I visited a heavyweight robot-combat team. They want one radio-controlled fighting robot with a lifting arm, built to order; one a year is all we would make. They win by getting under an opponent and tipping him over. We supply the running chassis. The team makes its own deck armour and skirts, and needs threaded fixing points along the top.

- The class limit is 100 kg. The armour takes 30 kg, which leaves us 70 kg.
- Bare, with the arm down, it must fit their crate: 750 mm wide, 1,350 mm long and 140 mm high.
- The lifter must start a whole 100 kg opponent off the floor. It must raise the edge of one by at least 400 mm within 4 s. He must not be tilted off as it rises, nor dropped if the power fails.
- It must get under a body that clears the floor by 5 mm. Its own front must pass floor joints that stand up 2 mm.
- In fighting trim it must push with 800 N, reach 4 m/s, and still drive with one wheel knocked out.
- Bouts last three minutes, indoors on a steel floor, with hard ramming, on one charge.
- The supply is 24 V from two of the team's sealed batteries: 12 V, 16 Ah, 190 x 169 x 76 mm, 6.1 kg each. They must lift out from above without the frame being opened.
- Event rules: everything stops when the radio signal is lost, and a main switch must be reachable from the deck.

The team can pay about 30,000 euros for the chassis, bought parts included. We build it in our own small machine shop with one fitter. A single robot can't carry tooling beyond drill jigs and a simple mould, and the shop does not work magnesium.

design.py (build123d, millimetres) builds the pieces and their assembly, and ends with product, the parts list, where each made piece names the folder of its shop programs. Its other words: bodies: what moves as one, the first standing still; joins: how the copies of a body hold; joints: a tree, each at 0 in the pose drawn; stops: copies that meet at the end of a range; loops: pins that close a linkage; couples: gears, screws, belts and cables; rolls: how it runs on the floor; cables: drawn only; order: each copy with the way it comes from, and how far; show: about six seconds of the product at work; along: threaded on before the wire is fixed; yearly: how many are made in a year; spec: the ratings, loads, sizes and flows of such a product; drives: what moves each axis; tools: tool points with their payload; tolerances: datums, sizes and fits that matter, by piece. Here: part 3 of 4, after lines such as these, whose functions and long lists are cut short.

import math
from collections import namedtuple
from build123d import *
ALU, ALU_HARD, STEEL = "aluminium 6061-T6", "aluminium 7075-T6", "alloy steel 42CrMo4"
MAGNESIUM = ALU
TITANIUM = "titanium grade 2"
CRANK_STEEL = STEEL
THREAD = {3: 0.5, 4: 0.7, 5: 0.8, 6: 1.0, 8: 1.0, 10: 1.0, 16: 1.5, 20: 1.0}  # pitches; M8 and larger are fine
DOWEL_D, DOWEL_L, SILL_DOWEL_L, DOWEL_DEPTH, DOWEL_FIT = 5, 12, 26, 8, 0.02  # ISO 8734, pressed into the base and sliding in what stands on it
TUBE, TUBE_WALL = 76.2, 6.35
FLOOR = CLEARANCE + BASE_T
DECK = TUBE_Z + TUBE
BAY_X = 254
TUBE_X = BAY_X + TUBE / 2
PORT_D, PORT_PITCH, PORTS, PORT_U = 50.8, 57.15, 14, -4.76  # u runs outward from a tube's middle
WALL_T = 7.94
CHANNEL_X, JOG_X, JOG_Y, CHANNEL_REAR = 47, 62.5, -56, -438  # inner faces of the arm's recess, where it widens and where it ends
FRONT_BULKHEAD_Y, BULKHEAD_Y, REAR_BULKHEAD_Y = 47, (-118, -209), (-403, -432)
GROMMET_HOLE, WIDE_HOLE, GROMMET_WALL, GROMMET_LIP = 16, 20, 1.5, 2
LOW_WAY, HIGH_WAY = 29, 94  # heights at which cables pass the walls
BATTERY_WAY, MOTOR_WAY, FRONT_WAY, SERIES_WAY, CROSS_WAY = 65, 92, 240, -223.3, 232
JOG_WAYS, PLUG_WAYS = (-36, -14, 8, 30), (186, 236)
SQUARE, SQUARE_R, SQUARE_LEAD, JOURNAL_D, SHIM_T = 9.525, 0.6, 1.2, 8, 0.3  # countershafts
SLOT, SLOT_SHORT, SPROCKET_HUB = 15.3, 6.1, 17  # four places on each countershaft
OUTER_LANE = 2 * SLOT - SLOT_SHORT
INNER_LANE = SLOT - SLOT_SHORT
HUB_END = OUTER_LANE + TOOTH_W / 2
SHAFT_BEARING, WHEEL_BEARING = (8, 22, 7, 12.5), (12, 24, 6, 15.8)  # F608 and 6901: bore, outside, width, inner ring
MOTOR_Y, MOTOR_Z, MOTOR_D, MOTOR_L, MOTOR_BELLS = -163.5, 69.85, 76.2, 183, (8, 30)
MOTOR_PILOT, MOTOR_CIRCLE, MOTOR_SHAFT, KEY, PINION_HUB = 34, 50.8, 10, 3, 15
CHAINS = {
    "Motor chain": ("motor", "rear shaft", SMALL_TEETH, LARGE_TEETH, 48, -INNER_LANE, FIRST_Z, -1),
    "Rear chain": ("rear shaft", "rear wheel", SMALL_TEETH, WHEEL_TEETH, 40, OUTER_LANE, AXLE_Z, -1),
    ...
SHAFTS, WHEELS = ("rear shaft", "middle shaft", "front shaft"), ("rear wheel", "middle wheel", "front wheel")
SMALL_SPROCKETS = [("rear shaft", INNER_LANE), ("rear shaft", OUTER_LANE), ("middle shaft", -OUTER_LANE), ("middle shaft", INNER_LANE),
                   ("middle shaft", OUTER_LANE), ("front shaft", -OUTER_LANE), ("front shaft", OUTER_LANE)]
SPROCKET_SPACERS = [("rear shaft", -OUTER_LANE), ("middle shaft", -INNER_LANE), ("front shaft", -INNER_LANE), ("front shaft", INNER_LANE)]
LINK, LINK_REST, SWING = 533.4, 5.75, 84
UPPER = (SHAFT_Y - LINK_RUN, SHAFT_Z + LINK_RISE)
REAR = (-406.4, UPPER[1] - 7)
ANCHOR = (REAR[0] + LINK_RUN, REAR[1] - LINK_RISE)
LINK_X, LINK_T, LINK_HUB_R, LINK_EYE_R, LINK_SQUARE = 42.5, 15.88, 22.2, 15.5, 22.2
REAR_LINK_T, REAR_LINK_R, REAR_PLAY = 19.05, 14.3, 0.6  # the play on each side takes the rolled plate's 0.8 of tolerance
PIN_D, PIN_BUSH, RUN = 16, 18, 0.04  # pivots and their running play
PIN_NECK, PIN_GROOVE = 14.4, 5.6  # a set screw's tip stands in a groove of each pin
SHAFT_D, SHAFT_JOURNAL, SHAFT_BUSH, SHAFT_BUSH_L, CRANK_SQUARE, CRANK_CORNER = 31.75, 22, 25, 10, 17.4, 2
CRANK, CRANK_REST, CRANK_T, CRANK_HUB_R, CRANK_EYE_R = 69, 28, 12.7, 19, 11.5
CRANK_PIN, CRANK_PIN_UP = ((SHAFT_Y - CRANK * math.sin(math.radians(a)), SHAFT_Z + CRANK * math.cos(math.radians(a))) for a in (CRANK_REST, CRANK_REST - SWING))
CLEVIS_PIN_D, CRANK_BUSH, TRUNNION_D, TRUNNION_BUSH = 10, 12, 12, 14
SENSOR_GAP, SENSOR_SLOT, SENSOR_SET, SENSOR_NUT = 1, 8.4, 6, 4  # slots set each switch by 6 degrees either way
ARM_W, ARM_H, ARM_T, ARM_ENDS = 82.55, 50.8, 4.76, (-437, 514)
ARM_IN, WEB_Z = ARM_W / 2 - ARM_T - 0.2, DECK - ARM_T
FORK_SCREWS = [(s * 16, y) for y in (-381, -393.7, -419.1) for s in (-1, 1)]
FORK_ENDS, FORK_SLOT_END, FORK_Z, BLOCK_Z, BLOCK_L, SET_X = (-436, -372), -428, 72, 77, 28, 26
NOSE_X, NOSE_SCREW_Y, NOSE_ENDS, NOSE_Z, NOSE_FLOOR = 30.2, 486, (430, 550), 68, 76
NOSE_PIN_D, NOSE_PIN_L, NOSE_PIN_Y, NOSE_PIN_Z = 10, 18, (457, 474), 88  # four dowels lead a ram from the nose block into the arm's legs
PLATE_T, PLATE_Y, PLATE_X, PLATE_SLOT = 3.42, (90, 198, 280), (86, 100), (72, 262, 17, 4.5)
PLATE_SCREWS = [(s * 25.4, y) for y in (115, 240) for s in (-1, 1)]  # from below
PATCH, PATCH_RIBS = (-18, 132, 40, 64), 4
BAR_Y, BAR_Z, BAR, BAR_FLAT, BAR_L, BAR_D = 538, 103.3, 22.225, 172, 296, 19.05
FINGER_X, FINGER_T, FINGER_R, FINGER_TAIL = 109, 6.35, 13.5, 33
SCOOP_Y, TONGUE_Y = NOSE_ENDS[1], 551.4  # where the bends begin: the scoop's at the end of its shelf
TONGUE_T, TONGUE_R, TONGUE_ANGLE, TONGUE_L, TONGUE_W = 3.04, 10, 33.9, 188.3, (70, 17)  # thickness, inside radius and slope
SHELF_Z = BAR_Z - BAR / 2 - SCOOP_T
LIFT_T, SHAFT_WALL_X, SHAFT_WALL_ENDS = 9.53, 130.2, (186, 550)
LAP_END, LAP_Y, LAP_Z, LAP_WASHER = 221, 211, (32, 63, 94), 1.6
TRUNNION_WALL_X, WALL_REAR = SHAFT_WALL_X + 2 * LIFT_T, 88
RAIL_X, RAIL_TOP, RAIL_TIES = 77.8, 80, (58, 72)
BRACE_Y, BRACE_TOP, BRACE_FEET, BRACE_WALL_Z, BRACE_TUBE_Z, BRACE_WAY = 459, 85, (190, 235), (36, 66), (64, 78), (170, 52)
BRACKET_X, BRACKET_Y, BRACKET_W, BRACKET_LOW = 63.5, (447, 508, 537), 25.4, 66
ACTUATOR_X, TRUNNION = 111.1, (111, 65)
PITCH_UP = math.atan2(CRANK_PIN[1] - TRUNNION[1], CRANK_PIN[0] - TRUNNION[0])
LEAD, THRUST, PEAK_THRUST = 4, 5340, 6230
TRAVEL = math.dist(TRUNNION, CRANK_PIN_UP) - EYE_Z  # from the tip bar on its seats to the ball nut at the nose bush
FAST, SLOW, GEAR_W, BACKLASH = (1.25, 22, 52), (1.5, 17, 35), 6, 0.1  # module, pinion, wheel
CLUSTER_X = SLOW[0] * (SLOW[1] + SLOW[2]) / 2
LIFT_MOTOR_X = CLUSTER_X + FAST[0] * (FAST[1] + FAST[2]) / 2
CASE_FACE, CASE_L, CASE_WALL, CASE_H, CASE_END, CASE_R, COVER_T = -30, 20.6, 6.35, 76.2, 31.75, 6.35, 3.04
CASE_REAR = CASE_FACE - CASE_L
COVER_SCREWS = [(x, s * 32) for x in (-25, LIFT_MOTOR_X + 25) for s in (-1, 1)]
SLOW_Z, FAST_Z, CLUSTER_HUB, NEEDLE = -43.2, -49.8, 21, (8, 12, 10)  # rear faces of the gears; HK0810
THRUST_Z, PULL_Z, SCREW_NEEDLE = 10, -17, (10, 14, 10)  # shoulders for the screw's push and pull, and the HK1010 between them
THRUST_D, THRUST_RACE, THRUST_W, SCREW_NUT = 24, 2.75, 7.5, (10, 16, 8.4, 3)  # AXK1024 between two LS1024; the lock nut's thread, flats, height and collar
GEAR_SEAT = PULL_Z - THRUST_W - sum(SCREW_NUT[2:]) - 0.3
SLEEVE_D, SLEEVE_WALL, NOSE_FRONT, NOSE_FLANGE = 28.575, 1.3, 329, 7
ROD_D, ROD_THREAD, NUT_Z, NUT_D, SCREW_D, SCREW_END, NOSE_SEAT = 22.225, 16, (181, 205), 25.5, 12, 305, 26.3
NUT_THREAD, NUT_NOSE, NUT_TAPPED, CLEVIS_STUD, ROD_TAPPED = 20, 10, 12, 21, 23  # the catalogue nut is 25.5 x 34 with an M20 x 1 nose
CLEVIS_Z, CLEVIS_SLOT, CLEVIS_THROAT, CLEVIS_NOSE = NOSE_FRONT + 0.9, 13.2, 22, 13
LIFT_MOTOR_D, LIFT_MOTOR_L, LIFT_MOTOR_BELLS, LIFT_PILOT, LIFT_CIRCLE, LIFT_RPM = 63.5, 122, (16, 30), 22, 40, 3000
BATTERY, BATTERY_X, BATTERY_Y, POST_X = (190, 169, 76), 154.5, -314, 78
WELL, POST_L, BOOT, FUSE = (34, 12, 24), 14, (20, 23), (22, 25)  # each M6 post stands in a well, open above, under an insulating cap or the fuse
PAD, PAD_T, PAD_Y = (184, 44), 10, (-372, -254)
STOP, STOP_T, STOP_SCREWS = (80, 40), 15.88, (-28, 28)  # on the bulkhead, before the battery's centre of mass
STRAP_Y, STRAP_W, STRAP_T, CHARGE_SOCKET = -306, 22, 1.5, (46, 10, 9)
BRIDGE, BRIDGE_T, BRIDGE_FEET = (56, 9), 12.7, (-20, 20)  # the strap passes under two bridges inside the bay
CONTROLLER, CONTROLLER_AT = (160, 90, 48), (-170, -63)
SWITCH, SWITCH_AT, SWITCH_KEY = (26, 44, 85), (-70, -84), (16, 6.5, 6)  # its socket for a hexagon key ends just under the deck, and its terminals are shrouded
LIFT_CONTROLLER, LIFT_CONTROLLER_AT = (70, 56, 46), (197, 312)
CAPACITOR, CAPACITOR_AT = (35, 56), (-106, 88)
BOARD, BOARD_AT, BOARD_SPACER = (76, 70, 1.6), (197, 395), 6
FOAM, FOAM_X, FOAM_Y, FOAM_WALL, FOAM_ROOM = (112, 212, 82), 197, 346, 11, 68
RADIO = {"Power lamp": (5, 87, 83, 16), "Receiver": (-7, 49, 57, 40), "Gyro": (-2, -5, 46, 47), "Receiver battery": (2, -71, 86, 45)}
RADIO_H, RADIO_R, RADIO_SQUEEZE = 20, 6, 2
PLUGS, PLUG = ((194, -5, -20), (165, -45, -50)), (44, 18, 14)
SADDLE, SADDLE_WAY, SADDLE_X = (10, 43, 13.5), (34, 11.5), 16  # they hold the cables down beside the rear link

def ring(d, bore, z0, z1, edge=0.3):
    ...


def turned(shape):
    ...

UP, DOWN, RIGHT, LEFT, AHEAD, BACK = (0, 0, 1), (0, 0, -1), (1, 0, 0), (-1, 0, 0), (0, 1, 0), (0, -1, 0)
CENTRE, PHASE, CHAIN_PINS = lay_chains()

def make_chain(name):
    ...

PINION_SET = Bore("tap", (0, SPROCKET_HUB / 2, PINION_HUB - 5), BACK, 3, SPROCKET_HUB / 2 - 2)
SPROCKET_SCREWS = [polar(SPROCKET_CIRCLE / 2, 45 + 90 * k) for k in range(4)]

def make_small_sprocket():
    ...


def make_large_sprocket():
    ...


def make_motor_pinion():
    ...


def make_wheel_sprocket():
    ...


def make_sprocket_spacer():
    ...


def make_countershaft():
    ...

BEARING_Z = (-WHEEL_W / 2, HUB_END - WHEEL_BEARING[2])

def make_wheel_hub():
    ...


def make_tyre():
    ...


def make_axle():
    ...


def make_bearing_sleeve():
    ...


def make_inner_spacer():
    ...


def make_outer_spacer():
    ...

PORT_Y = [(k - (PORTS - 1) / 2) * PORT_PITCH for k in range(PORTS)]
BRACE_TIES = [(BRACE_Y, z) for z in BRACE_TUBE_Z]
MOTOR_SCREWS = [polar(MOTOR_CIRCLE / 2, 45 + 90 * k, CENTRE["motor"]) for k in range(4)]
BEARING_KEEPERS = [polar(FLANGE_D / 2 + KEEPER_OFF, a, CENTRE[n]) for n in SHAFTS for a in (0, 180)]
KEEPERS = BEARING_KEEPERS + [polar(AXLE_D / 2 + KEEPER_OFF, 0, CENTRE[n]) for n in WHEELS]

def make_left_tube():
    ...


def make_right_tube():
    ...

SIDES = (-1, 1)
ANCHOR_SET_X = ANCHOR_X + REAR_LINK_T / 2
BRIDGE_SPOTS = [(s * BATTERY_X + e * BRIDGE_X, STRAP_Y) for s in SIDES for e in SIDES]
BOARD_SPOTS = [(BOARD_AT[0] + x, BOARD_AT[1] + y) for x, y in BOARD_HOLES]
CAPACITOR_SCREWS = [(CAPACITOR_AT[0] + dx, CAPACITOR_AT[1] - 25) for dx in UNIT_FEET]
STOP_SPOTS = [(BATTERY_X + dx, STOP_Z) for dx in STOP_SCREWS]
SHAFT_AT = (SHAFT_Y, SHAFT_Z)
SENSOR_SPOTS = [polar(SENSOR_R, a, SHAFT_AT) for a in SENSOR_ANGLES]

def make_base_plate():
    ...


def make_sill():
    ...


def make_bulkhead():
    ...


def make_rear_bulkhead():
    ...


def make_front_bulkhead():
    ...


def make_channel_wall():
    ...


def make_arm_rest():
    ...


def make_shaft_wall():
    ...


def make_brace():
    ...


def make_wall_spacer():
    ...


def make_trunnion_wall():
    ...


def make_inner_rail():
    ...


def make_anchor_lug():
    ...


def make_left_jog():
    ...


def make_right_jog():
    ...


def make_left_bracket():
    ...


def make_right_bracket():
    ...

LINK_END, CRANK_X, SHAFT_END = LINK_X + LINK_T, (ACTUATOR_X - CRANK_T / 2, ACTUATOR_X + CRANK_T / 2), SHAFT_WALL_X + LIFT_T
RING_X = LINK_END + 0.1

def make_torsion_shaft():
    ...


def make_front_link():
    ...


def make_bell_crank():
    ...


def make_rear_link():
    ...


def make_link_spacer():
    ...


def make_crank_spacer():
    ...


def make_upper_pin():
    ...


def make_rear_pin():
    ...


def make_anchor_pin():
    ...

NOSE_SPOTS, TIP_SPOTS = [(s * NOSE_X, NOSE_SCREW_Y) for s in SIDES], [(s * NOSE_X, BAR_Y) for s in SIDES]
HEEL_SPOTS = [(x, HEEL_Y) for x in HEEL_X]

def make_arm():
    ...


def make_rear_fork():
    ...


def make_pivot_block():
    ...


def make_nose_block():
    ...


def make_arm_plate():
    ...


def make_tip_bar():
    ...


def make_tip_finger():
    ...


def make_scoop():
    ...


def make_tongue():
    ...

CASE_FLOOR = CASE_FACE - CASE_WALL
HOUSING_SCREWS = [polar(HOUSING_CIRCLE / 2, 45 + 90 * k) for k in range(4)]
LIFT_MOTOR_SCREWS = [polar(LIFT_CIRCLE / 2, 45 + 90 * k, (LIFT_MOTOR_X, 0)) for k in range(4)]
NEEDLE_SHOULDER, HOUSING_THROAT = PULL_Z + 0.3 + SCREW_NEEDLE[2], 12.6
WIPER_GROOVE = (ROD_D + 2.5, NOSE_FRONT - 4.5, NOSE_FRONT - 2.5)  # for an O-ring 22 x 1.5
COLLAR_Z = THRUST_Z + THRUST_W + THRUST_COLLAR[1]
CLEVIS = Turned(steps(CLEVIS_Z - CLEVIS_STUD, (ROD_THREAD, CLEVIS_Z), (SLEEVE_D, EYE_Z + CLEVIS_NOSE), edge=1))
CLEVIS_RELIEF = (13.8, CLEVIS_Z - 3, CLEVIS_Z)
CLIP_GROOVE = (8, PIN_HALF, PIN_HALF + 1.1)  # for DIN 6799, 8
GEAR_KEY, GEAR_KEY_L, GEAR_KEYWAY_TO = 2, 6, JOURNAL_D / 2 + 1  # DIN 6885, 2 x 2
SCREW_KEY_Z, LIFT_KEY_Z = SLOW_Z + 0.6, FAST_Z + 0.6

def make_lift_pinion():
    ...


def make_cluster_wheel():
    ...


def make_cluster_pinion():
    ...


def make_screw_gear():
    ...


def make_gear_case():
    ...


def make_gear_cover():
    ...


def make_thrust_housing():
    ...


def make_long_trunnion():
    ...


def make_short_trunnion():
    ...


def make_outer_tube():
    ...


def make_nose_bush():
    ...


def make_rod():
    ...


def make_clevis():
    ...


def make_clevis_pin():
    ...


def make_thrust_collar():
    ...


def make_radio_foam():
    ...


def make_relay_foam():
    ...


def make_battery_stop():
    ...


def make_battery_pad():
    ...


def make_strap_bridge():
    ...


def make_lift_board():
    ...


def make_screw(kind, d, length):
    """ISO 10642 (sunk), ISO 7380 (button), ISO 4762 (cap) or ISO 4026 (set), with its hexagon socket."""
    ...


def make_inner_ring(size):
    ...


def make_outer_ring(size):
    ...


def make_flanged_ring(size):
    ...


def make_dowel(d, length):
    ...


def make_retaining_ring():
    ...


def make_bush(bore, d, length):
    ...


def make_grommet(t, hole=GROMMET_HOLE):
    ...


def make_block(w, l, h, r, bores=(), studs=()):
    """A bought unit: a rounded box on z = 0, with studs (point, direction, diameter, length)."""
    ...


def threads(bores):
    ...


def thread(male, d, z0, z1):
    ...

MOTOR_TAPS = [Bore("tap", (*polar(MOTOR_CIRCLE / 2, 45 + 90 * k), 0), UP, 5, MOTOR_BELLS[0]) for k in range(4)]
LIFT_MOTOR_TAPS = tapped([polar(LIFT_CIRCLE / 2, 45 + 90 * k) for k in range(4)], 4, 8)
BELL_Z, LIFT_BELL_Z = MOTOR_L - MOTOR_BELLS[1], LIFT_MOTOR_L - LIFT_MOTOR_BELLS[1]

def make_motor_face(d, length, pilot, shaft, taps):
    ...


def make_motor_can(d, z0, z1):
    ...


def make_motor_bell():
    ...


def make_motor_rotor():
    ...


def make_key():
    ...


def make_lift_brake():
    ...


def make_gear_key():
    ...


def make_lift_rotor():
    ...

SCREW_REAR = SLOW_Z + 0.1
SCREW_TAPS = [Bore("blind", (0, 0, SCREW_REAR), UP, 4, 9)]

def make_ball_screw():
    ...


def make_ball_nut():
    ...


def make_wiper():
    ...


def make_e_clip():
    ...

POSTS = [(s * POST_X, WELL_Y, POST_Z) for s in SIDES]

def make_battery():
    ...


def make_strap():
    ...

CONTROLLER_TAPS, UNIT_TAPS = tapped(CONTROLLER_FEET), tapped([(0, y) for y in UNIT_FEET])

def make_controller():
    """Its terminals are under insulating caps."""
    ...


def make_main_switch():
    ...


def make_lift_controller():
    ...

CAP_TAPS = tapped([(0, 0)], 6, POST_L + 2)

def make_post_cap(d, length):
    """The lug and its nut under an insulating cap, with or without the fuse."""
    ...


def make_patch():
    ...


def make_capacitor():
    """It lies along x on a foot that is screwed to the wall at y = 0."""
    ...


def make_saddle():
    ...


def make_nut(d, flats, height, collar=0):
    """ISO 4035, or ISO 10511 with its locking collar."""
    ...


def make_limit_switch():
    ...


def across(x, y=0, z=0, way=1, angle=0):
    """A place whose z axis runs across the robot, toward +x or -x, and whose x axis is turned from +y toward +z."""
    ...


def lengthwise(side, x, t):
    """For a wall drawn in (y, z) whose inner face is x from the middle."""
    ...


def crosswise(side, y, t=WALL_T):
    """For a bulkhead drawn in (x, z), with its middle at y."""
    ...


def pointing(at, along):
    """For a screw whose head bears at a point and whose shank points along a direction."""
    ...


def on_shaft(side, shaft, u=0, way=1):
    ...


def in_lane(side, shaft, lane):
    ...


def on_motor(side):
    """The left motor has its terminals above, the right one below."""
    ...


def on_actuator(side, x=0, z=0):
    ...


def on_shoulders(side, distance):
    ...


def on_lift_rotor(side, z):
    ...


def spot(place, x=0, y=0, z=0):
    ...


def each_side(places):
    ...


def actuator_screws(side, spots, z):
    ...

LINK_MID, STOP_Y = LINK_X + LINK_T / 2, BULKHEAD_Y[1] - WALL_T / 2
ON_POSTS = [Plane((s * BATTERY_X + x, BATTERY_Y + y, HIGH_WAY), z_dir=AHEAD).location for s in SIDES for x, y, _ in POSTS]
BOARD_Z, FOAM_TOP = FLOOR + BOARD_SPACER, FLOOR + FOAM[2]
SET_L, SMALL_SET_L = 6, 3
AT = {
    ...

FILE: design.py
    "Brace screw": each_side(lambda s: [pointing((s * SHAFT_WALL_X, BRACE_Y, z), (s, 0, 0)) for z in BRACE_WALL_Z]),
    "Brace tie": each_side(lambda s: [pointing((s * (BAY_X + TUBE_WALL), *p), (-s, 0, 0)) for p in BRACE_TIES]),
    "Grommet": each_side(lambda s: [crosswise(s, y) * Pos(x, z) for x, y, z in (
        (BATTERY_WAY, BULKHEAD_Y[0], HIGH_WAY), *((x, BULKHEAD_Y[0], LOW_WAY) for x in PLUG_WAYS), (BATTERY_WAY, BULKHEAD_Y[1], HIGH_WAY), (FRONT_WAY, FRONT_BULKHEAD_Y, LOW_WAY))]
        + [lengthwise(s, CHANNEL_X, WALL_T) * Pos(SERIES_WAY, LOW_WAY)] + [lengthwise(s, JOG_X, WALL_T) * Pos(y, LOW_WAY) for y in JOG_WAYS]),
    "Wide grommet": [crosswise(-1, BULKHEAD_Y[0]) * Pos(MOTOR_WAY, HIGH_WAY)],
    "Long grommet": each_side(lambda s: [lengthwise(s, x, LIFT_T) * Pos(CROSS_WAY, LOW_WAY) for x in (SHAFT_WALL_X, RAIL_X)]) + [crosswise(1, BRACE_Y, LIFT_T) * Pos(*BRACE_WAY)],
    # drive
    **dict.fromkeys(("Motor face", "Motor can", "Motor bell"), [on_motor(s) for s in SIDES]),
    **dict.fromkeys(("Motor rotor", "Motor key"), [on_shaft(s, "motor", -TUBE / 2, -1) for s in SIDES]),
    "Motor pinion": [on_shaft(s, "motor", -INNER_LANE, -1) for s in SIDES],
    "Pinion set screw": [on_shaft(s, "motor", -INNER_LANE, -1) * pointing((0, MOTOR_SHAFT / 2 + SMALL_SET_L, PINION_SET.at[2]), BACK) for s in SIDES],

    "Motor screw": each_side(lambda s: [pointing((s * (BAY_X + TUBE_WALL), *p), (-s, 0, 0)) for p in MOTOR_SCREWS]),
    "Countershaft": each_side(lambda s: [on_shaft(s, n) for n in SHAFTS]),
    "Large sprocket": [in_lane(s, "rear shaft", -INNER_LANE) for s in SIDES],
    "Small sprocket": each_side(lambda s: [in_lane(s, *p) for p in SMALL_SPROCKETS]),
    "Sprocket spacer": each_side(lambda s: [in_lane(s, *p) for p in SPROCKET_SPACERS]),
    "Shim": each_side(lambda s: [on_shaft(s, n, u) for n in SHAFTS for u in (-2 * SLOT - SHIM_T, 2 * SLOT)]),
    **dict.fromkeys(("Shaft bearing inner", "Shaft bearing outer"), each_side(lambda s: [on_shaft(s, n, e * TUBE / 2, -e) for n in SHAFTS for e in SIDES])),
    "Keeper screw": each_side(lambda s: [pointing((s * (TUBE_X + e * TUBE / 2), *p), (-s * e, 0, 0)) for e in SIDES for p in KEEPERS]),
    **dict.fromkeys(("Wheel hub", "Tyre", "Axle", "Bearing sleeve", "Inner spacer", "Outer spacer"), each_side(lambda s: [on_shaft(s, n) for n in WHEELS])),
    "Wheel sprocket": each_side(lambda s: [on_shaft(s, n, OUTER_LANE) for n in WHEELS]),
    "Sprocket screw": each_side(lambda s: [on_shaft(s, n, HUB_END) * Pos(*p) for n in WHEELS for p in SPROCKET_SCREWS]),
    **dict.fromkeys(("Wheel bearing inner", "Wheel bearing outer"), each_side(lambda s: [on_shaft(s, n, u) for n in WHEELS for u in BEARING_Z])),
    **{name: [across(s * (TUBE_X + chain[5]), *CENTRE[chain[0]]) for s in SIDES] for name, chain in CHAINS.items()},
    # linkage
    "Torsion shaft": [across(0, *SHAFT_AT)],
    "Front link": [lengthwise(s, LINK_X, LINK_T) * Pos(*SHAFT_AT) for s in SIDES],
    "Bell crank": [lengthwise(s, CRANK_X[0], CRANK_T) * Pos(*SHAFT_AT) for s in SIDES],
    **dict.fromkeys(("Link spacer", "Crank spacer"), [across(0, *SHAFT_AT, s) for s in SIDES]),
    "Journal bush": [across(s * (BRACKET_X + SHAFT_BUSH_L / 2), *SHAFT_AT) for s in SIDES],
    "End bush": [across(s * (SHAFT_WALL_X + SHAFT_BUSH_L / 2), *SHAFT_AT) for s in SIDES],
    "Crank bush": [across(s * ACTUATOR_X, *CRANK_PIN) for s in SIDES],
    "Link bush": [across(s * LINK_MID, *UPPER) for s in SIDES] + [across(0, *REAR), across(0, *ANCHOR)],
    "Thrust washer": [across(s * (ARM_W / 2 + LINK_X) / 2, *UPPER) for s in SIDES],
    "Rear link": [across(-REAR_LINK_T / 2, *ANCHOR, 1, 180 - LINK_REST)],
    "Upper pin": [across(0, *UPPER)], "Rear pin": [across(0, *REAR)], "Anchor pin": [across(0, *ANCHOR)],
    "Retaining ring": [across(s * (RING_X + 0.05), *UPPER, s) for s in SIDES],
    "Nose pin": [across(s * ARM_W / 2, y, NOSE_PIN_Z, -s) for s in SIDES for y in NOSE_PIN_Y],
    "Pin set screw": [pointing((SET_X, y, z - PIN_NECK / 2 - SET_L), UP) for y, z in (UPPER, REAR)]
    + [pointing((s * ANCHOR_SET_X, ANCHOR[0], ANCHOR[1] + PIN_NECK / 2 + SET_L), DOWN) for s in SIDES],
    "Fork screw": [Pos(*p, DECK) for p in FORK_SCREWS], "Nose screw": [Pos(*p, DECK) for p in NOSE_SPOTS],
    "Arm plate": [Pos(0, 0, DECK)], "Plate screw": [pointing((*p, WEB_Z), UP) for p in PLATE_SCREWS], "Patch": [Pos(*PATCH[:2], DECK + PLATE_T)],
    "Scoop": [Pos(0, SCOOP_Y, SHELF_Z)], "Tip bar": [across(0, BAR_Y, BAR_Z)], "Tongue": [Pos(0, TONGUE_Y, BAR_Z + BAR / 2)],
    "Tip finger": [across(s * FINGER_X - FINGER_T / 2, BAR_Y, BAR_Z) for s in SIDES],
    "Tip screw": [Pos(*p, BAR_Z + BAR / 2 + TONGUE_T) for p in TIP_SPOTS], "Heel screw": [pointing((*p, NOSE_Z), UP) for p in HEEL_SPOTS],
    # actuators
    **dict.fromkeys(("Thrust housing", "Gear case", "Outer tube", "Nose bush", "Rod", "Clevis", "Ball screw", "Ball nut", "Screw gear", "Thrust collar"), [on_actuator(s) for s in SIDES]),
    "Long trunnion": [across(s * ACTUATOR_X, *TRUNNION, s) for s in SIDES], "Short trunnion": [across(s * ACTUATOR_X, *TRUNNION, -s) for s in SIDES],
    "Trunnion bush": each_side(lambda s: [across(s * (x + LIFT_T / 2), *TRUNNION) for x in (TRUNNION_WALL_X, RAIL_X)]),
    "Thrust bearing": each_side(lambda s: on_shoulders(s, (THRUST_W - THRUST_RACE) / 2)), "Thrust race": each_side(lambda s: on_shoulders(s, THRUST_W - THRUST_RACE / 2 + 0.01)),
    "Screw bearing": [on_actuator(s, z=NEEDLE_SHOULDER - SCREW_NEEDLE[2] / 2) for s in SIDES], "Screw nut": [on_actuator(s, z=PULL_Z - THRUST_W) * Rot(180, 0, 0) for s in SIDES],
    "Wiper": [on_actuator(s, z=sum(WIPER_GROOVE[1:]) / 2) for s in SIDES],
    "Gear key": each_side(lambda s: [on_actuator(s, z=SCREW_KEY_Z), on_lift_rotor(s, LIFT_KEY_Z)]),
    "Gear washer": [on_actuator(s, z=SLOW_Z - 0.5) for s in SIDES], "Gear screw": each_side(lambda s: actuator_screws(s, [(0, 0)], SLOW_Z - 1)),
    **dict.fromkeys(("Cluster wheel", "Cluster pinion"), [on_actuator(s, CLUSTER_X) for s in SIDES]),
    "Needle bearing": [on_actuator(s, CLUSTER_X, SLOW_Z) for s in SIDES], "Cluster pin": [on_actuator(s, CLUSTER_X, CASE_FACE - 23) for s in SIDES],
    "Lift pinion": [on_lift_rotor(s, 0) for s in SIDES], "Lift rotor": [on_lift_rotor(s, CASE_FACE) for s in SIDES],
    **dict.fromkeys(("Lift motor face", "Lift motor can", "Lift brake"), [on_actuator(s, LIFT_MOTOR_X, CASE_FACE) for s in SIDES]),
    "Case screw": each_side(lambda s: actuator_screws(s, HOUSING_SCREWS + LIFT_MOTOR_SCREWS, CASE_FLOOR)),
    "Gear cover": [on_actuator(s, z=CASE_REAR - COVER_T) for s in SIDES],
    "Cover screw": each_side(lambda s: actuator_screws(s, COVER_SCREWS, CASE_REAR - COVER_T)),
    "Clevis pin": [across(s * ACTUATOR_X, *CRANK_PIN, s) for s in SIDES],
    "Clevis clip": each_side(lambda s: [across(s * ACTUATOR_X, *CRANK_PIN, e, -90) * Pos(0, 0, CLIP_GROOVE[1] + 0.05) for e in SIDES]),
    # electrics
    "Battery pad": [Pos(s * BATTERY_X, y, FLOOR) for s in SIDES for y in PAD_Y], "Battery": [Pos(s * BATTERY_X, BATTERY_Y, FLOOR + PAD_T) for s in SIDES],
    "Battery stop": [Plane.XZ.location * Pos((s - 1) * BATTERY_X, 0, -STOP_Y) for s in SIDES],
    "Stop screw": [pointing((s * x, STOP_Y - STOP_T, z), AHEAD) for s in SIDES for x, z in STOP_SPOTS],
    "Charge socket": [Pos(s * BATTERY_X, BATTERY_Y + BATTERY[1] / 2 + 5, HIGH_WAY) for s in SIDES],
    "Strap": [Pos(s * BATTERY_X, STRAP_Y, 0) for s in SIDES], "Strap bridge": [across(x - BRIDGE_T / 2, y, FLOOR) for x, y in BRIDGE_SPOTS],
    "Main fuse": ON_POSTS[:1], "Terminal cap": ON_POSTS[1:],
    "Speed controller": [Pos(*CONTROLLER_AT, FLOOR)], "Main switch": [Pos(*SWITCH_AT, FLOOR)], "Lift controller": [Pos(*LIFT_CONTROLLER_AT, FLOOR)],
    "Capacitor": [Pos(CAPACITOR_AT[0], FRONT_BULKHEAD_Y - WALL_T / 2, CAPACITOR_AT[1])],
    "Capacitor screw": [pointing((x, FRONT_BULKHEAD_Y - WALL_T / 2 - 2, z), AHEAD) for x, z in CAPACITOR_SCREWS],
    "Lift board": [Pos(*BOARD_AT, BOARD_Z)], "Board spacer": [Pos(*p, FLOOR + BOARD_SPACER / 2) for p in BOARD_SPOTS], "Board screw": [Pos(*p, BOARD_Z + BOARD[2]) for p in BOARD_SPOTS],
    "Limit switch": [across(CRANK_X[1] + SENSOR_GAP, *p) for p in SENSOR_SPOTS],
    "Switch nut": [across(x, *p) for x in (SHAFT_WALL_X - SENSOR_NUT, SHAFT_END) for p in SENSOR_SPOTS],
    "Radio foam": [Pos(-FOAM_X, FOAM_Y, FLOOR)], "Relay foam": [Pos(FOAM_X, FOAM_Y, FLOOR)],
    **{name: [Pos(x - FOAM_X, y + FOAM_Y, FOAM_TOP - RADIO_H)] for name, (x, y, _, _) in RADIO.items()},
    "Cable saddle": [Pos(s * SADDLE_X, sum(ways) / 2, FLOOR) for s in SIDES for ways in (JOG_WAYS[:2], JOG_WAYS[2:])],
    "Motor plug": [Pos(x, y, FLOOR) * Rot(0, 0, a) for x, y, a in PLUGS],
}
SCREWS = {
    "Base screw": ("sunk", 5, 16), "Unit screw": ("sunk", 5, 12), "Sill screw": ("sunk", 5, 30), "Anchor screw": ("sunk", 6, 16), "Jog screw": ("sunk", 5, 20),
    "Tube screw": ("button", 5, 16), "Channel screw": ("button", 5, 16), "Rail screw": ("button", 5, 20),
    "Brace screw": ("button", 5, 20), "Brace tie": ("button", 5, 16), "Lap screw": ("cap", 6, 30), "Motor screw": ("button", 5, 12),
    "Keeper screw": ("button", 5, 6), "Sprocket screw": ("sunk", 4, 12), "Fork screw": ("button", 6, 16), "Nose screw": ("sunk", 5, 16), "Tip screw": ("button", 6, 45),
    "Flush screw": ("sunk", 5, 16), "Stop screw": ("sunk", 5, 25), "Heel screw": ("cap", 6, 35),
    "Plate screw": ("button", 3, 8), "Case screw": ("sunk", 4, 12), "Cover screw": ("sunk", 3, 10), "Board screw": ("button", 3, 12), "Capacitor screw": ("button", 4, 8),
    "Pin set screw": ("set", 5, SET_L), "Pinion set screw": ("set", 3, SMALL_SET_L), "Gear screw": ("button", 4, 8),
}
BUSHES = {"Journal bush": (SHAFT_JOURNAL, SHAFT_BUSH, SHAFT_BUSH_L), "End bush": (PIN_D, PIN_BUSH, SHAFT_BUSH_L), "Link bush": (PIN_D + 0.02, PIN_BUSH, 15),
          "Crank bush": (CLEVIS_PIN_D + 0.02, CRANK_BUSH, 12), "Trunnion bush": (TRUNNION_D, TRUNNION_BUSH, 8)}


def placed(name, piece=None):
    """Every copy of a piece; screws and bushes are made from their tables."""
    piece = piece or (make_screw(*SCREWS[name]) if name in SCREWS else make_bush(*BUSHES[name]))
    return [place * piece for place in AT[name]]


if __name__ == "__main__":
    assembly = Compound(children=[
        *placed("Base plate", make_base_plate()),  # Base plate
        *placed("Sill", make_sill()),  # Sill
        *placed("Left tube", make_left_tube()),  # Left tube
        *placed("Right tube", make_right_tube()),  # Right tube
        *placed("Front bulkhead", make_front_bulkhead()),  # Front bulkhead
        *placed("Bulkhead", make_bulkhead()),  # Bulkhead
        *placed("Rear bulkhead", make_rear_bulkhead()),  # Rear bulkhead
        *placed("Channel wall", make_channel_wall()),  # Channel wall
        *placed("Left jog", make_left_jog()),  # Left jog
        *placed("Right jog", make_right_jog()),  # Right jog
        *placed("Arm rest", make_arm_rest()),  # Arm rest
        *placed("Shaft wall", make_shaft_wall()),  # Shaft wall
        *placed("Brace", make_brace()),  # Brace
        *placed("Wall spacer", make_wall_spacer()),  # Wall spacer
        *placed("Trunnion wall", make_trunnion_wall()),  # Trunnion wall
        *placed("Inner rail", make_inner_rail()),  # Inner rail
        *placed("Left bracket", make_left_bracket()),  # Left bracket
        *placed("Right bracket", make_right_bracket()),  # Right bracket
        *placed("Anchor lug", make_anchor_lug()),  # Anchor lug
        *placed("Motor pinion", make_motor_pinion()),  # Motor pinion
        *placed("Countershaft", make_countershaft()),  # Countershaft
        *placed("Large sprocket", make_large_sprocket()),  # Large sprocket
        *placed("Small sprocket", make_small_sprocket()),  # Small sprocket
        *placed("Sprocket spacer", make_sprocket_spacer()),  # Sprocket spacer
        *placed("Wheel hub", make_wheel_hub()),  # Wheel hub
        *placed("Tyre", make_tyre()),  # Tyre
        *placed("Wheel sprocket", make_wheel_sprocket()),  # Wheel sprocket
        *placed("Axle", make_axle()),  # Axle
        *placed("Bearing sleeve", make_bearing_sleeve()),  # Bearing sleeve
        *placed("Inner spacer", make_inner_spacer()),  # Inner spacer
        *placed("Outer spacer", make_outer_spacer()),  # Outer spacer
        *placed("Torsion shaft", make_torsion_shaft()),  # Torsion shaft
        *placed("Front link", make_front_link()),  # Front link
        *placed("Bell crank", make_bell_crank()),  # Bell crank
        *placed("Link spacer", make_link_spacer()),  # Link spacer
        *placed("Crank spacer", make_crank_spacer()),  # Crank spacer
        *placed("Rear link", make_rear_link()),  # Rear link
        *placed("Upper pin", make_upper_pin()),  # Upper pin
        *placed("Rear pin", make_rear_pin()),  # Rear pin
        *placed("Anchor pin", make_anchor_pin()),  # Anchor pin
        *placed("Arm", make_arm()),  # Arm
        *placed("Rear fork", make_rear_fork()),  # Rear fork
        *placed("Pivot block", make_pivot_block()),  # Pivot block
        *placed("Nose block", make_nose_block()),  # Nose block
        *placed("Arm plate", make_arm_plate()),  # Arm plate
        *placed("Scoop", make_scoop()),  # Scoop
        *placed("Tip bar", make_tip_bar()),  # Tip bar
        *placed("Tongue", make_tongue()),  # Tongue
        *placed("Tip finger", make_tip_finger()),  # Tip finger
        *placed("Thrust housing", make_thrust_housing()),  # Thrust housing
        *placed("Long trunnion", make_long_trunnion()),  # Long trunnion
        *placed("Short trunnion", make_short_trunnion()),  # Short trunnion
        *placed("Gear case", make_gear_case()),  # Gear case
        *placed("Gear cover", make_gear_cover()),  # Gear cover
        *placed("Outer tube", make_outer_tube()),  # Outer tube
        *placed("Nose bush", make_nose_bush()),  # Nose bush
        *placed("Rod", make_rod()),  # Rod
        *placed("Clevis", make_clevis()),  # Clevis
        *placed("Clevis pin", make_clevis_pin()),  # Clevis pin
        *placed("Thrust collar", make_thrust_collar()),  # Thrust collar
        *placed("Screw gear", make_screw_gear()),  # Screw gear
        *placed("Cluster wheel", make_cluster_wheel()),  # Cluster wheel
        *placed("Cluster pinion", make_cluster_pinion()),  # Cluster pinion
        *placed("Lift pinion", make_lift_pinion()),  # Lift pinion
        *placed("Battery stop", make_battery_stop()),  # Battery stop
        *placed("Battery pad", make_battery_pad()),  # Battery pad
        *placed("Strap bridge", make_strap_bridge()),  # Strap bridge
        *placed("Radio foam", make_radio_foam()),  # Radio foam
        *placed("Relay foam", make_relay_foam()),  # Relay foam
        *placed("Lift board", make_lift_board()),  # Lift board
        *placed("Motor face", make_motor_face(MOTOR_D, MOTOR_BELLS[0], MOTOR_PILOT, MOTOR_SHAFT, MOTOR_TAPS)),  # Motor face
        *placed("Motor can", make_motor_can(MOTOR_D, MOTOR_BELLS[0], BELL_Z)),  # Motor can
        *placed("Motor bell", make_motor_bell()),  # Motor bell
        *placed("Motor rotor", make_motor_rotor()),  # Motor rotor
        *placed("Motor key", make_key()),  # Motor key
        *placed("Motor chain", make_chain("Motor chain")),  # Motor chain
        *placed("Rear chain", make_chain("Rear chain")),  # Rear chain
        *placed("Short link chain", make_chain("Short link chain")),  # Short link chain
        *placed("Middle chain", make_chain("Middle chain")),  # Middle chain
        *placed("Long link chain", make_chain("Long link chain")),  # Long link chain
        *placed("Front chain", make_chain("Front chain")),  # Front chain
        *placed("Shaft bearing inner", make_inner_ring(SHAFT_BEARING)),  # Shaft bearing inner
        *placed("Shaft bearing outer", make_flanged_ring(SHAFT_BEARING)),  # Shaft bearing outer
        *placed("Wheel bearing inner", make_inner_ring(WHEEL_BEARING)),  # Wheel bearing inner
        *placed("Wheel bearing outer", make_outer_ring(WHEEL_BEARING)),  # Wheel bearing outer
        *placed("Screw bearing", make_bush(SCREW_NEEDLE[0] + 0.04, *SCREW_NEEDLE[1:])),  # Screw bearing
        *placed("Screw nut", make_nut(*SCREW_NUT)),  # Screw nut
        *placed("Switch nut", make_nut(8, 13, SENSOR_NUT)),  # Switch nut
        *placed("Lap washer", turned(ring(12, 6.4, 0, LAP_WASHER, 0))),  # Lap washer
        *placed("Shim", turned(ring(12, JOURNAL_D + 0.3, 0, SHIM_T, 0))),  # Shim
        *placed("Thrust washer", make_bush(PIN_D + 0.2, 26, 1)),  # Thrust washer
        *placed("Lift motor face", make_motor_face(LIFT_MOTOR_D, LIFT_MOTOR_BELLS[0], LIFT_PILOT, JOURNAL_D, LIFT_MOTOR_TAPS)),  # Lift motor face
        *placed("Lift motor can", make_motor_can(LIFT_MOTOR_D, LIFT_MOTOR_BELLS[0], LIFT_BELL_Z)),  # Lift motor can
        *placed("Lift brake", make_lift_brake()),  # Lift brake
        *placed("Lift rotor", make_lift_rotor()),  # Lift rotor
        *placed("Ball screw", make_ball_screw()),  # Ball screw
        *placed("Ball nut", make_ball_nut()),  # Ball nut
        *placed("Thrust bearing", make_bush(SCREW_NEEDLE[0] + 0.2, THRUST_D, THRUST_W - THRUST_RACE)),  # Thrust bearing
        *placed("Thrust race", make_bush(SCREW_NEEDLE[0], THRUST_D - 0.2, THRUST_RACE - 0.02)),  # Thrust race
        *placed("Needle bearing", make_bush(NEEDLE[0] + 0.04, *NEEDLE[1:])),  # Needle bearing
        *placed("Cluster pin", make_dowel(NEEDLE[0], 22)),  # Cluster pin
        *placed("Dowel", make_dowel(DOWEL_D, DOWEL_L)),  # Dowel
        *placed("Sill dowel", make_dowel(DOWEL_D, SILL_DOWEL_L)),  # Sill dowel
        *placed("Nose pin", make_dowel(NOSE_PIN_D, NOSE_PIN_L)),  # Nose pin
        *placed("Retaining ring", make_retaining_ring()),  # Retaining ring
        *placed("Gear key", make_gear_key()),  # Gear key
        *placed("Gear washer", make_bush(4.3, 10, 1)),  # Gear washer
        *placed("Wiper", make_wiper()),  # Wiper
        *placed("Clevis clip", make_e_clip()),  # Clevis clip
        *placed("Battery", make_battery()),  # Battery
        *placed("Charge socket", make_block(*CHARGE_SOCKET, 1.5)),  # Charge socket
        *placed("Strap", make_strap()),  # Strap
        *placed("Speed controller", make_controller()),  # Speed controller
        *placed("Main switch", make_main_switch()),  # Main switch
        *placed("Main fuse", make_post_cap(*FUSE)),  # Main fuse
        *placed("Terminal cap", make_post_cap(*BOOT)),  # Terminal cap
        *placed("Lift controller", make_lift_controller()),  # Lift controller
        *placed("Capacitor", make_capacitor()),  # Capacitor
        *placed("Board spacer", make_bush(3.2, 6, BOARD_SPACER)),  # Board spacer
        *placed("Limit switch", make_limit_switch()),  # Limit switch
        *placed("Motor plug", make_block(*PLUG, 2)),  # Motor plug
        *placed("Cable saddle", make_saddle()),  # Cable saddle
        *placed("Patch", make_patch()),  # Patch
        *placed("Grommet", make_grommet(WALL_T)),  # Grommet
        *placed("Wide grommet", make_grommet(WALL_T, WIDE_HOLE)),  # Wide grommet
        *placed("Long grommet", make_grommet(LIFT_T)),  # Long grommet
        *placed("Power lamp", make_block(*RADIO["Power lamp"][2:], RADIO_H, RADIO_R)),  # Power lamp
        *placed("Receiver", make_block(*RADIO["Receiver"][2:], RADIO_H, RADIO_R)),  # Receiver
        *placed("Gyro", make_block(*RADIO["Gyro"][2:], RADIO_H, RADIO_R)),  # Gyro
        *placed("Receiver battery", make_block(*RADIO["Receiver battery"][2:], RADIO_H, RADIO_R)),  # Receiver battery
        *placed("Journal bush"),  # Journal bush
        *placed("End bush"),  # End bush
        *placed("Link bush"),  # Link bush
        *placed("Crank bush"),  # Crank bush
        *placed("Trunnion bush"),  # Trunnion bush
        *placed("Base screw"),  # Base screw
        *placed("Unit screw"),  # Unit screw
        *placed("Sill screw"),  # Sill screw
        *placed("Anchor screw"),  # Anchor screw
        *placed("Jog screw"),  # Jog screw
        *placed("Tube screw"),  # Tube screw
        *placed("Flush screw"),  # Flush screw
        *placed("Stop screw"),  # Stop screw
        *placed("Heel screw"),  # Heel screw
        *placed("Channel screw"),  # Channel screw
        *placed("Rail screw"),  # Rail screw
        *placed("Brace screw"),  # Brace screw
        *placed("Brace tie"),  # Brace tie
        *placed("Lap screw"),  # Lap screw
        *placed("Motor screw"),  # Motor screw
        *placed("Keeper screw"),  # Keeper screw
        *placed("Sprocket screw"),  # Sprocket screw
        *placed("Fork screw"),  # Fork screw
        *placed("Nose screw"),  # Nose screw
        *placed("Tip screw"),  # Tip screw
        *placed("Plate screw"),  # Plate screw
        *placed("Case screw"),  # Case screw
        *placed("Cover screw"),  # Cover screw
        *placed("Board screw"),  # Board screw
        *placed("Capacitor screw"),  # Capacitor screw
        *placed("Pin set screw"),  # Pin set screw
        *placed("Pinion set screw"),  # Pinion set screw
        *placed("Gear screw"),  # Gear screw
    ])


# ================================================================ the product
HAND = {-1: "left", 1: "right"}
MADE = {
    (MAGNESIUM, "#c3b08a paint"): ["Base plate"],
    (MAGNESIUM, "#cfc6b8 paint"): ["Front bulkhead", "Bulkhead", "Rear bulkhead", "Channel wall", "Left jog", "Right jog", "Arm rest"],
    (ALU, "aluminium"): ["Sill", "Left tube", "Right tube", "Wheel hub", "Sprocket spacer", "Gear case", "Gear cover", "Outer tube", "Battery stop", "Strap bridge"],
    (ALU_HARD, "aluminium"): ["Shaft wall", "Wall spacer", "Trunnion wall", "Inner rail", "Left bracket", "Right bracket", "Anchor lug", "Rear fork", "Pivot block", "Nose block",
                              "Thrust housing", "Bearing sleeve", "Outer spacer", "Brace"],
    ("acetal (POM)", "black plastic"): ["Inner spacer"],
    (STEEL, "steel"): ["Motor pinion", "Countershaft", "Large sprocket", "Small sprocket", "Wheel sprocket", "Axle", "Upper pin", "Rear pin", "Anchor pin", "Clevis pin",
                       "Long trunnion", "Short trunnion", "Screw gear", "Cluster wheel", "Cluster pinion", "Lift pinion", "Thrust collar"],
    (CRANK_STEEL, "blackened steel"): ["Torsion shaft", "Bell crank", "Clevis"],
    ("phosphor bronze", "bronze"): ["Link spacer", "Crank spacer", "Nose bush"],
    ("stainless steel 303", "stainless steel"): ["Rod"],
    (TITANIUM, "#d8d2cc titanium"): ["Front link", "Rear link", "Tip bar", "Tongue", "Tip finger"],
    (TITANIUM, "white paint"): ["Arm"],
    (TITANIUM, "#cdc2b4 paint"): ["Arm plate"],
    (TITANIUM, "#3f3b45 paint"): ["Scoop"],
    ("rubber NBR", "black rubber"): ["Tyre"],
    ("foam", "#e3c797 plastic"): ["Radio foam", "Relay foam"],
    ("foam", "black rubber"): ["Battery pad"],
    ("FR4", "green plastic"): ["Lift board"],
}
STANDARD = {"sunk": "ISO10642", "button": "ISO7380", "cap": "ISO4762", "set": "ISO4026"}
DRIVE_MOTOR, LIFT_MOTOR = "permanent-magnet DC motor 24 V 3.5 hp 5500 rpm", "permanent-magnet DC motor 24 V 270 W 3000 rpm with holding brake"
# The ball screw's supplier turns its end to order: the journal passes both thrust bearings and the trunnions, so it is longer than a stock end
SCREW_THREAD_Z = PULL_Z - THRUST_W + 2
BALL_SCREW = (f"ball screw {SCREW_D} x {LEAD} with nut 25.5 x 34 M20 x 1, {SCREW_END - SCREW_REAR:.1f} long, end turned to order: journal {SCREW_NEEDLE[0]} h6, {COLLAR_Z - GEAR_SEAT:.1f} long, "
              f"its last {SCREW_THREAD_Z - GEAR_SEAT:.1f} threaded M{SCREW_NUT[0]} x {THREAD[SCREW_NUT[0]]:g}; stub {JOURNAL_D} h6, {GEAR_SEAT - SCREW_REAR:.1f} long, "
              f"with a keyway {GEAR_KEY} wide and M{SCREW_TAPS[0].d} tapped {SCREW_TAPS[0].depth} deep")
THRUST_BEARING = "needle thrust bearing AXK1024 with two races LS1024"


def folder(name):
    return name.lower().replace(" ", "_")


def unit(name, finish, material, grams, **more):
    return {"bought": name, "finish": finish, "material": material, "grams": grams, **more}


PIECES = {
    **{name: {"folder": folder(name), "material": material, "finish": finish} for (material, finish), names in MADE.items() for name in names},
    **{name: {"bought": f"{STANDARD[kind]} M{d}x{length}", "finish": "blackened steel"} for name, (kind, d, length) in SCREWS.items()},
    **{name: unit(f"steel-backed PTFE bush {bore:.0f} x {d} x {length}", "bronze", "phosphor bronze", round(0.006 * (d * d - bore * bore) * length, 1)) for name, (bore, d, length) in BUSHES.items()},
    **{name: unit(f"endless roller chain ANSI 35, {chain[4]} links", "blackened steel", "steel C45", round(3.1 * chain[4])) for name, chain in CHAINS.items()},
    **{f"Wheel bearing {part}": {"bought": "BEARING 6901"} for part in ("inner", "outer")},
    **{f"Shaft bearing {part}": unit("flanged ball bearing F608-2RS 8 x 22 x 7", "steel", "bearing steel 100Cr6", grams) for part, grams in (("inner", 4), ("outer", 9))},
    **{name: unit(f"hardened dowel pin ISO 8734 {d} x {length}", "steel", "bearing steel 100Cr6", round(0.0062 * d * d * length, 1))
       for name, d, length in (("Dowel", DOWEL_D, DOWEL_L), ("Sill dowel", DOWEL_D, SILL_DOWEL_L), ("Nose pin", NOSE_PIN_D, NOSE_PIN_L))},
    "Retaining ring": unit("retaining ring DIN 471 16 x 1", "blackened steel", "spring steel", 0.9),
    "Motor face": unit(DRIVE_MOTOR, "aluminium", ALU, 110, threads=threads(MOTOR_TAPS)),
    "Motor can": unit(DRIVE_MOTOR, "black paint", "mild steel S235", 1500),
    "Motor bell": unit(DRIVE_MOTOR, "aluminium", ALU, 290),
    "Motor rotor": unit(DRIVE_MOTOR, "copper", "steel C45", 1280),
    "Motor key": unit("parallel key DIN 6885 3 x 3 x 16", "steel", "steel C45", 1),
    "Shim": unit("shim washer 8 x 12 x 0.3", "steel", "spring steel", 0.2),
    "Thrust washer": unit("bronze thrust washer 16 x 26 x 1", "bronze", "phosphor bronze", 3),
    "Lift motor face": unit(LIFT_MOTOR, "#8a8f8c paint", ALU, 120, threads=threads(LIFT_MOTOR_TAPS)),
    "Lift motor can": unit(LIFT_MOTOR, "black paint", "mild steel S235", 640),
    "Lift brake": unit(LIFT_MOTOR, "aluminium", ALU, 220),
    "Lift rotor": unit(LIFT_MOTOR, "copper", "steel C45", 480),
    "Ball screw": unit(BALL_SCREW, "steel", "bearing steel 100Cr6", 275, threads=[*threads(SCREW_TAPS), thread(True, SCREW_NUT[0], GEAR_SEAT, SCREW_THREAD_Z)]),
    "Gear key": unit("parallel key DIN 6885 2 x 2 x 6", "steel", "steel C45", 0.2),
    "Gear washer": unit("plain washer 4.3 x 10 x 1", "steel", "steel C45", 0.5),
    "Ball nut": unit(BALL_SCREW, "steel", "bearing steel 100Cr6", 75, threads=[thread(True, NUT_THREAD, NUT_Z[1], NUT_Z[1] + NUT_NOSE)]),
    "Thrust bearing": unit(THRUST_BEARING, "steel", "bearing steel 100Cr6", 11),
    "Thrust race": unit(THRUST_BEARING, "steel", "bearing steel 100Cr6", 8),

    "Screw bearing": unit("needle bearing HK1010", "steel", "bearing steel 100Cr6", 4),
    "Screw nut": {"bought": "ISO10511 M10x1"},
    "Switch nut": {"bought": "ISO4035 M8x1"},
    "Lap washer": {"bought": "ISO7089 M6"},
    "Needle bearing": unit("needle bearing HK0810", "steel", "bearing steel 100Cr6", 3),
    "Cluster pin": unit("hardened and ground bearing pin 8 h5 x 22", "steel", "bearing steel 100Cr6", 9),
    "Wiper": {"bought": "ORING 22x1.5"},
    "Clevis clip": {"bought": "DIN6799 8"},
    "Battery": unit("sealed lead-acid battery 12 V 16 Ah", "#23202e plastic", "ABS", 6100,
                    threads=[{"male": True, "d": 6, "pitch": THREAD[6], "from": list(p), "to": [p[0], p[1] + POST_L, p[2]]} for p in POSTS]),
    "Charge socket": unit("battery charging socket with cover and 10 A fuse", "white plastic", "PA6", 12),
    "Strap": unit("hook-and-loop strap 22 mm", "#cbbd96 plastic", "fabric", 20),
    "Speed controller": unit("two-channel reversing speed controller 24 V 2 x 160 A, current-limited, stops on signal loss, with fused 40 A, 30 A and 1 A outlets",
                             "#74b6e4 paint", ALU, 950, threads=threads(CONTROLLER_TAPS)),
    "Main switch": unit("key-operated main switch 24 V 400 A with shrouded terminals", "#b9ab8a plastic", "PA6-GF30", 220, threads=threads(UNIT_TAPS)),
    "Main fuse": unit("slow-blow single-bolt battery terminal fuse 32 V 350 A with insulating cap", "black plastic", "PA6-GF30", 45, threads=threads(CAP_TAPS)),
    "Terminal cap": unit("insulated battery terminal M6 400 A for a 35 mm2 lead", "black plastic", "PA6-GF30", 25, threads=threads(CAP_TAPS)),
    "Lift controller": unit("two-channel four-quadrant DC motor controller 24 V 2 x 25 A with ramps, current limit set to 2 x 17.5 A, and a fused 2 A outlet",
                            "black paint", ALU, 260, threads=threads(UNIT_TAPS)),
    "Capacitor": unit("electrolytic capacitor 10000 uF 50 V with mounting foot", "#2456a8 plastic", ALU, 75),
    "Board spacer": unit("nylon spacer 3.2 x 6 x 6", "white plastic", "PA6", 0.2),
    "Limit switch": unit("inductive proximity sensor M8 x 1, 2 mm range, 24 V NPN", "steel", "stainless steel 303", 10, threads=[thread(True, 8, 0, 30)]),
    "Motor plug": unit("keyed single-pole plug and socket 180 A for 16 mm2", "#4a4658 plastic", "PA6", 40),
    "Cable saddle": unit("self-adhesive cable saddle 34 x 11.5", "white plastic", "PA6", 3),
    "Patch": unit("self-adhesive hook-and-loop patch 40 x 64", "#2c2c36 plastic", "fabric", 3),
    "Grommet": unit("rubber grommet 13 bore for a 16 hole in 8 mm plate", "black rubber", "rubber", 1.5),
    "Wide grommet": unit("rubber grommet 17 bore for a 20 hole in 8 mm plate", "black rubber", "rubber", 2),
    "Long grommet": unit("rubber grommet 13 bore for a 16 hole in 9.5 mm plate", "black rubber", "rubber", 1.6),
    "Power lamp": unit("LED power lamp bar 24 V 1 W", "#a8323c plastic", "PC", 25),
    "Receiver": unit("radio receiver 5 V, four channels, with failsafe", "white plastic", "ABS", 35),
    "Gyro": unit("steering gyro 5 V", "white plastic", "ABS", 30),
    "Receiver battery": unit("NiCd receiver battery 4.8 V 1.5 Ah with plug and resettable fuse", "#f3e6d4 plastic", "PVC", 150),
}
PIECES["Clevis"]["threads"] = [thread(True, ROD_THREAD, CLEVIS.outside[0][1], CLEVIS_RELIEF[1])]
PIECES["Rod"]["threads"] = [thread(False, NUT_THREAD, NUT_Z[1], NUT_Z[1] + NUT_TAPPED), thread(False, ROD_THREAD, CLEVIS_Z, CLEVIS_Z - ROD_TAPPED)]


def every(*names):
    return [f"{name}-{k + 1}" for name in names for k in range(len(AT[name]))]


def of(side, *names):
    """The copies on one side: each piece lists its left ones first."""
    return [copy for name in names for copy in every(name)[(side > 0) * len(AT[name]) // 2:][:len(AT[name]) // 2]]


def one(side, name, k=0):
    return of(side, name)[k]


def handed(side, name):
    return f"{HAND[side].title()} {name}-1"


def share(side, k, *names):
    """The copies of one side that belong to its k-th shaft or wheel."""
    return [copy for name in names for copy in of(side, name)[k * len(AT[name]) // 6:(k + 1) * len(AT[name]) // 6]]


def stack(side, shaft):
    """Sprockets and spacers on a countershaft, by lane."""
    lanes = {p[1]: copy for name, places in (("Small sprocket", SMALL_SPROCKETS), ("Sprocket spacer", SPROCKET_SPACERS), ("Large sprocket", [("rear shaft", -INNER_LANE)]))
             for copy, p in zip(of(side, name), places) if p[0] == shaft}
    return dict(sorted(lanes.items()))


def sprocket_on(side, shaft, lane):
    return one(side, "Motor pinion") if shaft == "motor" else one(side, "Wheel sprocket", WHEELS.index(shaft)) if shaft in WHEELS else stack(side, shaft)[lane]


def hinge(name, on, at, axis=LEFT, **more):
    return {"name": name, "type": "hinge", "on": on, "moves": name, "at": list(at), "axis": list(axis), **more}


ROD_WAY = Vector(0, math.cos(PITCH_UP), math.sin(PITCH_UP))
BODIES = {
    "frame": ["Base plate-1"],
    "lift": every("Torsion shaft", "Front link", "Bell crank", "Link spacer", "Crank spacer", "Crank bush") + every("Link bush")[:2],
    "arm": every("Arm", "Rear fork", "Pivot block", "Nose block", "Arm plate", "Patch", "Scoop", "Tip bar", "Tongue", "Tip finger", "Upper pin", "Rear pin",
                 "Thrust washer", "Fork screw", "Nose screw", "Plate screw", "Tip screw", "Heel screw", "Nose pin", "Retaining ring") + every("Pin set screw")[:2],
    "rear link": ["Rear link-1"] + every("Link bush")[2:],
}
JOINTS = [hinge("lift", "frame", (0, *SHAFT_AT), range=[0, SWING]), hinge("arm", "lift", (0, *UPPER), RIGHT, range=[0, SWING]), hinge("rear link", "frame", (0, *ANCHOR), range=[0, SWING])]
LOOPS = [{"between": ["arm", "rear link"], "at": [0, *REAR], "axis": list(RIGHT)}]
JOINS = [["Link bush-3", "Rear link-1", "press"], ["Link bush-4", "Rear link-1", "press"], ["Patch-1", "Arm plate-1", "glue"],
         *([f"{name}-1", "Radio foam-1", "press"] for name in RADIO), *([copy, "Base plate-1", "glue"] for copy in every("Radio foam", "Relay foam", "Battery pad", "Cable saddle")),
         *([copy, "Base plate-1", "press"] for copy in every("Dowel", "Sill dowel")), *([copy, "Nose block-1", "press"] for copy in every("Nose pin"))]
COUPLES = []
for s, hand in HAND.items():
    tube = handed(s, "tube")
    BODIES[f"{hand} motor"] = of(s, "Motor rotor", "Motor key", "Motor pinion", "Pinion set screw")
    for k, (shaft, wheel) in enumerate(zip(SHAFTS, WHEELS)):
        BODIES[f"{hand} {shaft}"] = share(s, k, "Countershaft", "Shim", "Shaft bearing inner") + list(stack(s, shaft).values())
        BODIES[f"{hand} {wheel}"] = share(s, k, "Tyre", "Wheel hub", "Wheel sprocket", "Sprocket screw", "Wheel bearing outer")
        JOINS += [[one(s, "Tyre", k), one(s, "Wheel hub", k), "overmould"], *([c, one(s, "Wheel hub", k), "press"] for c in share(s, k, "Wheel bearing outer")),
                  *([c, one(s, "Countershaft", k), "press"] for c in share(s, k, "Shaft bearing inner"))]
    JOINTS += [hinge(f"{hand} {name}", "frame", (s * TUBE_X, *centre)) for name, centre in CENTRE.items()]
    for name, (first, second, _, _, _, lane, _, _) in CHAINS.items():
        if name in ("Motor chain", "Short link chain", "Middle chain"):
            first, second = second, first
        COUPLES.append({"follows": f"{hand} {second}", "drive": f"{hand} {first}", "between": [sprocket_on(s, second, lane), sprocket_on(s, first, lane)], "belt": one(s, name)})
    BODIES[f"{hand} actuator"] = of(s, "Thrust housing", "Long trunnion", "Short trunnion", "Gear case", "Gear cover", "Outer tube", "Nose bush", "Wiper", "Thrust bearing", "Screw bearing",
                                    "Cluster pin", "Lift motor face", "Lift motor can", "Lift brake", "Case screw", "Cover screw")
    BODIES[f"{hand} rod"] = of(s, "Rod", "Ball nut", "Clevis", "Clevis pin", "Clevis clip")
    BODIES[f"{hand} screw"] = of(s, "Ball screw", "Screw gear", "Gear washer", "Gear screw", "Thrust race", "Thrust collar", "Screw nut") + [one(s, "Gear key")]
    BODIES[f"{hand} cluster"] = of(s, "Cluster pinion", "Cluster wheel", "Needle bearing")
    BODIES[f"{hand} lift rotor"] = of(s, "Lift rotor", "Lift pinion") + [one(s, "Gear key", 1)]
    JOINTS += [hinge(f"{hand} actuator", "frame", (s * ACTUATOR_X, *TRUNNION), RIGHT, range=[-4, 0.8]),
               {**hinge(f"{hand} rod", f"{hand} actuator", spot(on_actuator(s, z=NOSE_FRONT)), ROD_WAY, range=[0, TRAVEL]), "type": "slide"},
               *(hinge(f"{hand} {name}", f"{hand} actuator", spot(on_actuator(s, x, SLOW_Z)), ROD_WAY) for name, x in (("screw", 0), ("cluster", CLUSTER_X), ("lift rotor", LIFT_MOTOR_X)))]
    LOOPS.append({"between": [f"{hand} rod", "lift"], "at": [s * ACTUATOR_X, *CRANK_PIN], "axis": list(RIGHT)})
    COUPLES += [{"follows": f"{hand} screw", "drive": f"{hand} rod", "ratio": -360 / LEAD, "between": of(s, "Ball screw", "Ball nut"), "unit": True},
                {"follows": f"{hand} cluster", "drive": f"{hand} screw", "ratio": -SLOW[2] / SLOW[1], "between": of(s, "Cluster pinion", "Screw gear")},
                {"follows": f"{hand} lift rotor", "drive": f"{hand} cluster", "ratio": -FAST[2] / FAST[1], "between": of(s, "Lift pinion", "Cluster wheel")}]
    JOINS += [[c, tube, "press"] for c in of(s, "Shaft bearing outer")]
    JOINS += [[*of(s, a, b), "press"] for a, b in (
        ("End bush", "Shaft wall"), ("Crank bush", "Bell crank"), ("Long trunnion", "Thrust housing"), ("Short trunnion", "Thrust housing"), ("Screw bearing", "Thrust housing"),
        ("Cluster pin", "Gear case"), ("Cluster wheel", "Cluster pinion"), ("Needle bearing", "Cluster pinion"))]
    JOINS += [[*of(s, "Lift pinion", "Lift rotor"), "glue"]]
    JOINS += [[*of(s, "Outer tube", name), "glue"] for name in ("Thrust housing", "Nose bush")]
    JOINS += [[one(s, "Journal bush"), handed(s, "bracket"), "press"], [every("Link bush")[s > 0], one(s, "Front link"), "press"], [one(s, "Tip finger"), "Tip bar-1", "press"],
              [one(s, "Trunnion bush", 0), one(s, "Trunnion wall"), "press"], [one(s, "Trunnion bush", 1), one(s, "Inner rail"), "press"], [*of(s, "Charge socket", "Battery"), "glue"], [*of(s, "Strap", "Battery"), "tie"]]


def put(copies, way=None, travel=40):
    step = {"put": [copies] if isinstance(copies, str) else list(copies)}
    return {**step, "from": list(way), "travel": travel} if way is not None else step


def moved(copies, *path):
    return {**put(copies), "path": [list(move) for move in path]}


def laid(copies, how):
    return {**put(copies), "in_place": how}


def group(name, way, travel, *steps_):
    return [{"group": name, "steps": list(steps_)}, put(f"@{name}", way, travel)]


def side_steps(s):
    """One side of the chassis: tube, bulkheads, motor, transmission and channel wall."""
    out, inward, hand = (s, 0, 0), (-s, 0, 0), HAND[s]
    keepers, count = of(s, "Keeper screw"), len(BEARING_KEEPERS)
    order = [put(handed(s, "tube")), put(keepers[count:len(KEEPERS)], inward, 12), put(of(s, "Front bulkhead", "Bulkhead"), inward), put(of(s, "Battery stop"), BACK), put(of(s, "Stop screw"), BACK),
             put(of(s, "Rear bulkhead"), inward), put(of(s, "Tube screw", "Flush screw"), out, 100)]
    order += group(f"{hand} motor unit", inward, 240, put(of(s, "Motor face", "Motor can", "Motor bell", "Motor rotor")), put(of(s, "Motor key"), AHEAD, 15),
                   put(of(s, "Motor pinion"), out), put(of(s, "Pinion set screw"), (0, 0, -s), 15))
    order.append(put(of(s, "Motor screw"), out, 100))
    # Sprockets go in by the nearest port or window, each with its endless chain, and are lined up on a pilot pin that the shaft's cone pushes out.
    # Until its bearings are pressed a shaft lies 4 mm off centre in their seats, which leaves its chains slack.
    for shaft in SHAFTS:
        y = CENTRE[shaft][0]
        for lane, copy in sorted(stack(s, shaft).items(), key=lambda item: -abs(item[0])):
            aside = (PORT_U - lane) * s * (abs(lane) == OUTER_LANE)
            if shaft == "middle shaft":  # down through the nearest port
                order.append(moved(copy, (aside, min(PORT_Y, key=lambda port: abs(port - y)) - y, 0), (0, 0, 60)))
            else:  # up through a wheel window
                order.append(moved(copy, (aside, 45 if shaft == "front shaft" else -10, 0), (0, 0, -100)))
    for k, wheel in enumerate(WHEELS):
        rings = list(zip(share(s, k, "Wheel bearing inner"), share(s, k, "Wheel bearing outer")))
        order += [moved(one(s, "Inner spacer", k), (20 * s, 0, 0), (0, 0, -40)), moved(one(s, "Outer spacer", k), (-5 * s, 0, 0), (0, 0, -40))]
        order += group(f"{hand} {wheel} unit", DOWN, 80, put(share(s, k, "Wheel hub")), put(share(s, k, "Tyre"), out, 50), put(rings[0], inward), put(share(s, k, "Bearing sleeve"), out),
                       put(rings[1], out), put(share(s, k, "Wheel sprocket"), out), put(share(s, k, "Sprocket screw"), out))
    order += [laid(of(s, *CHAINS), "threaded"), put(of(s, "Countershaft", "Axle"), out, 90)]
    for e, way in enumerate((inward, out)):
        order += [put(of(s, "Shim")[e::2], way, 15), *(put(rings, way, 15) for rings in zip(of(s, "Shaft bearing inner")[e::2], of(s, "Shaft bearing outer")[e::2])),
                  put(keepers[len(KEEPERS):] if e else keepers[:count], way, 12)]
    return order + [put(of(s, "Channel wall"), inward), put(of(s, "Channel screw"), inward), put(handed(s, "jog"), inward), put(of(s, "Jog screw")[:2], inward),
                    put(of(s, "Jog screw")[2:], AHEAD, 25), laid(of(s, "Grommet") + every("Wide grommet") * (s < 0), "threaded")]
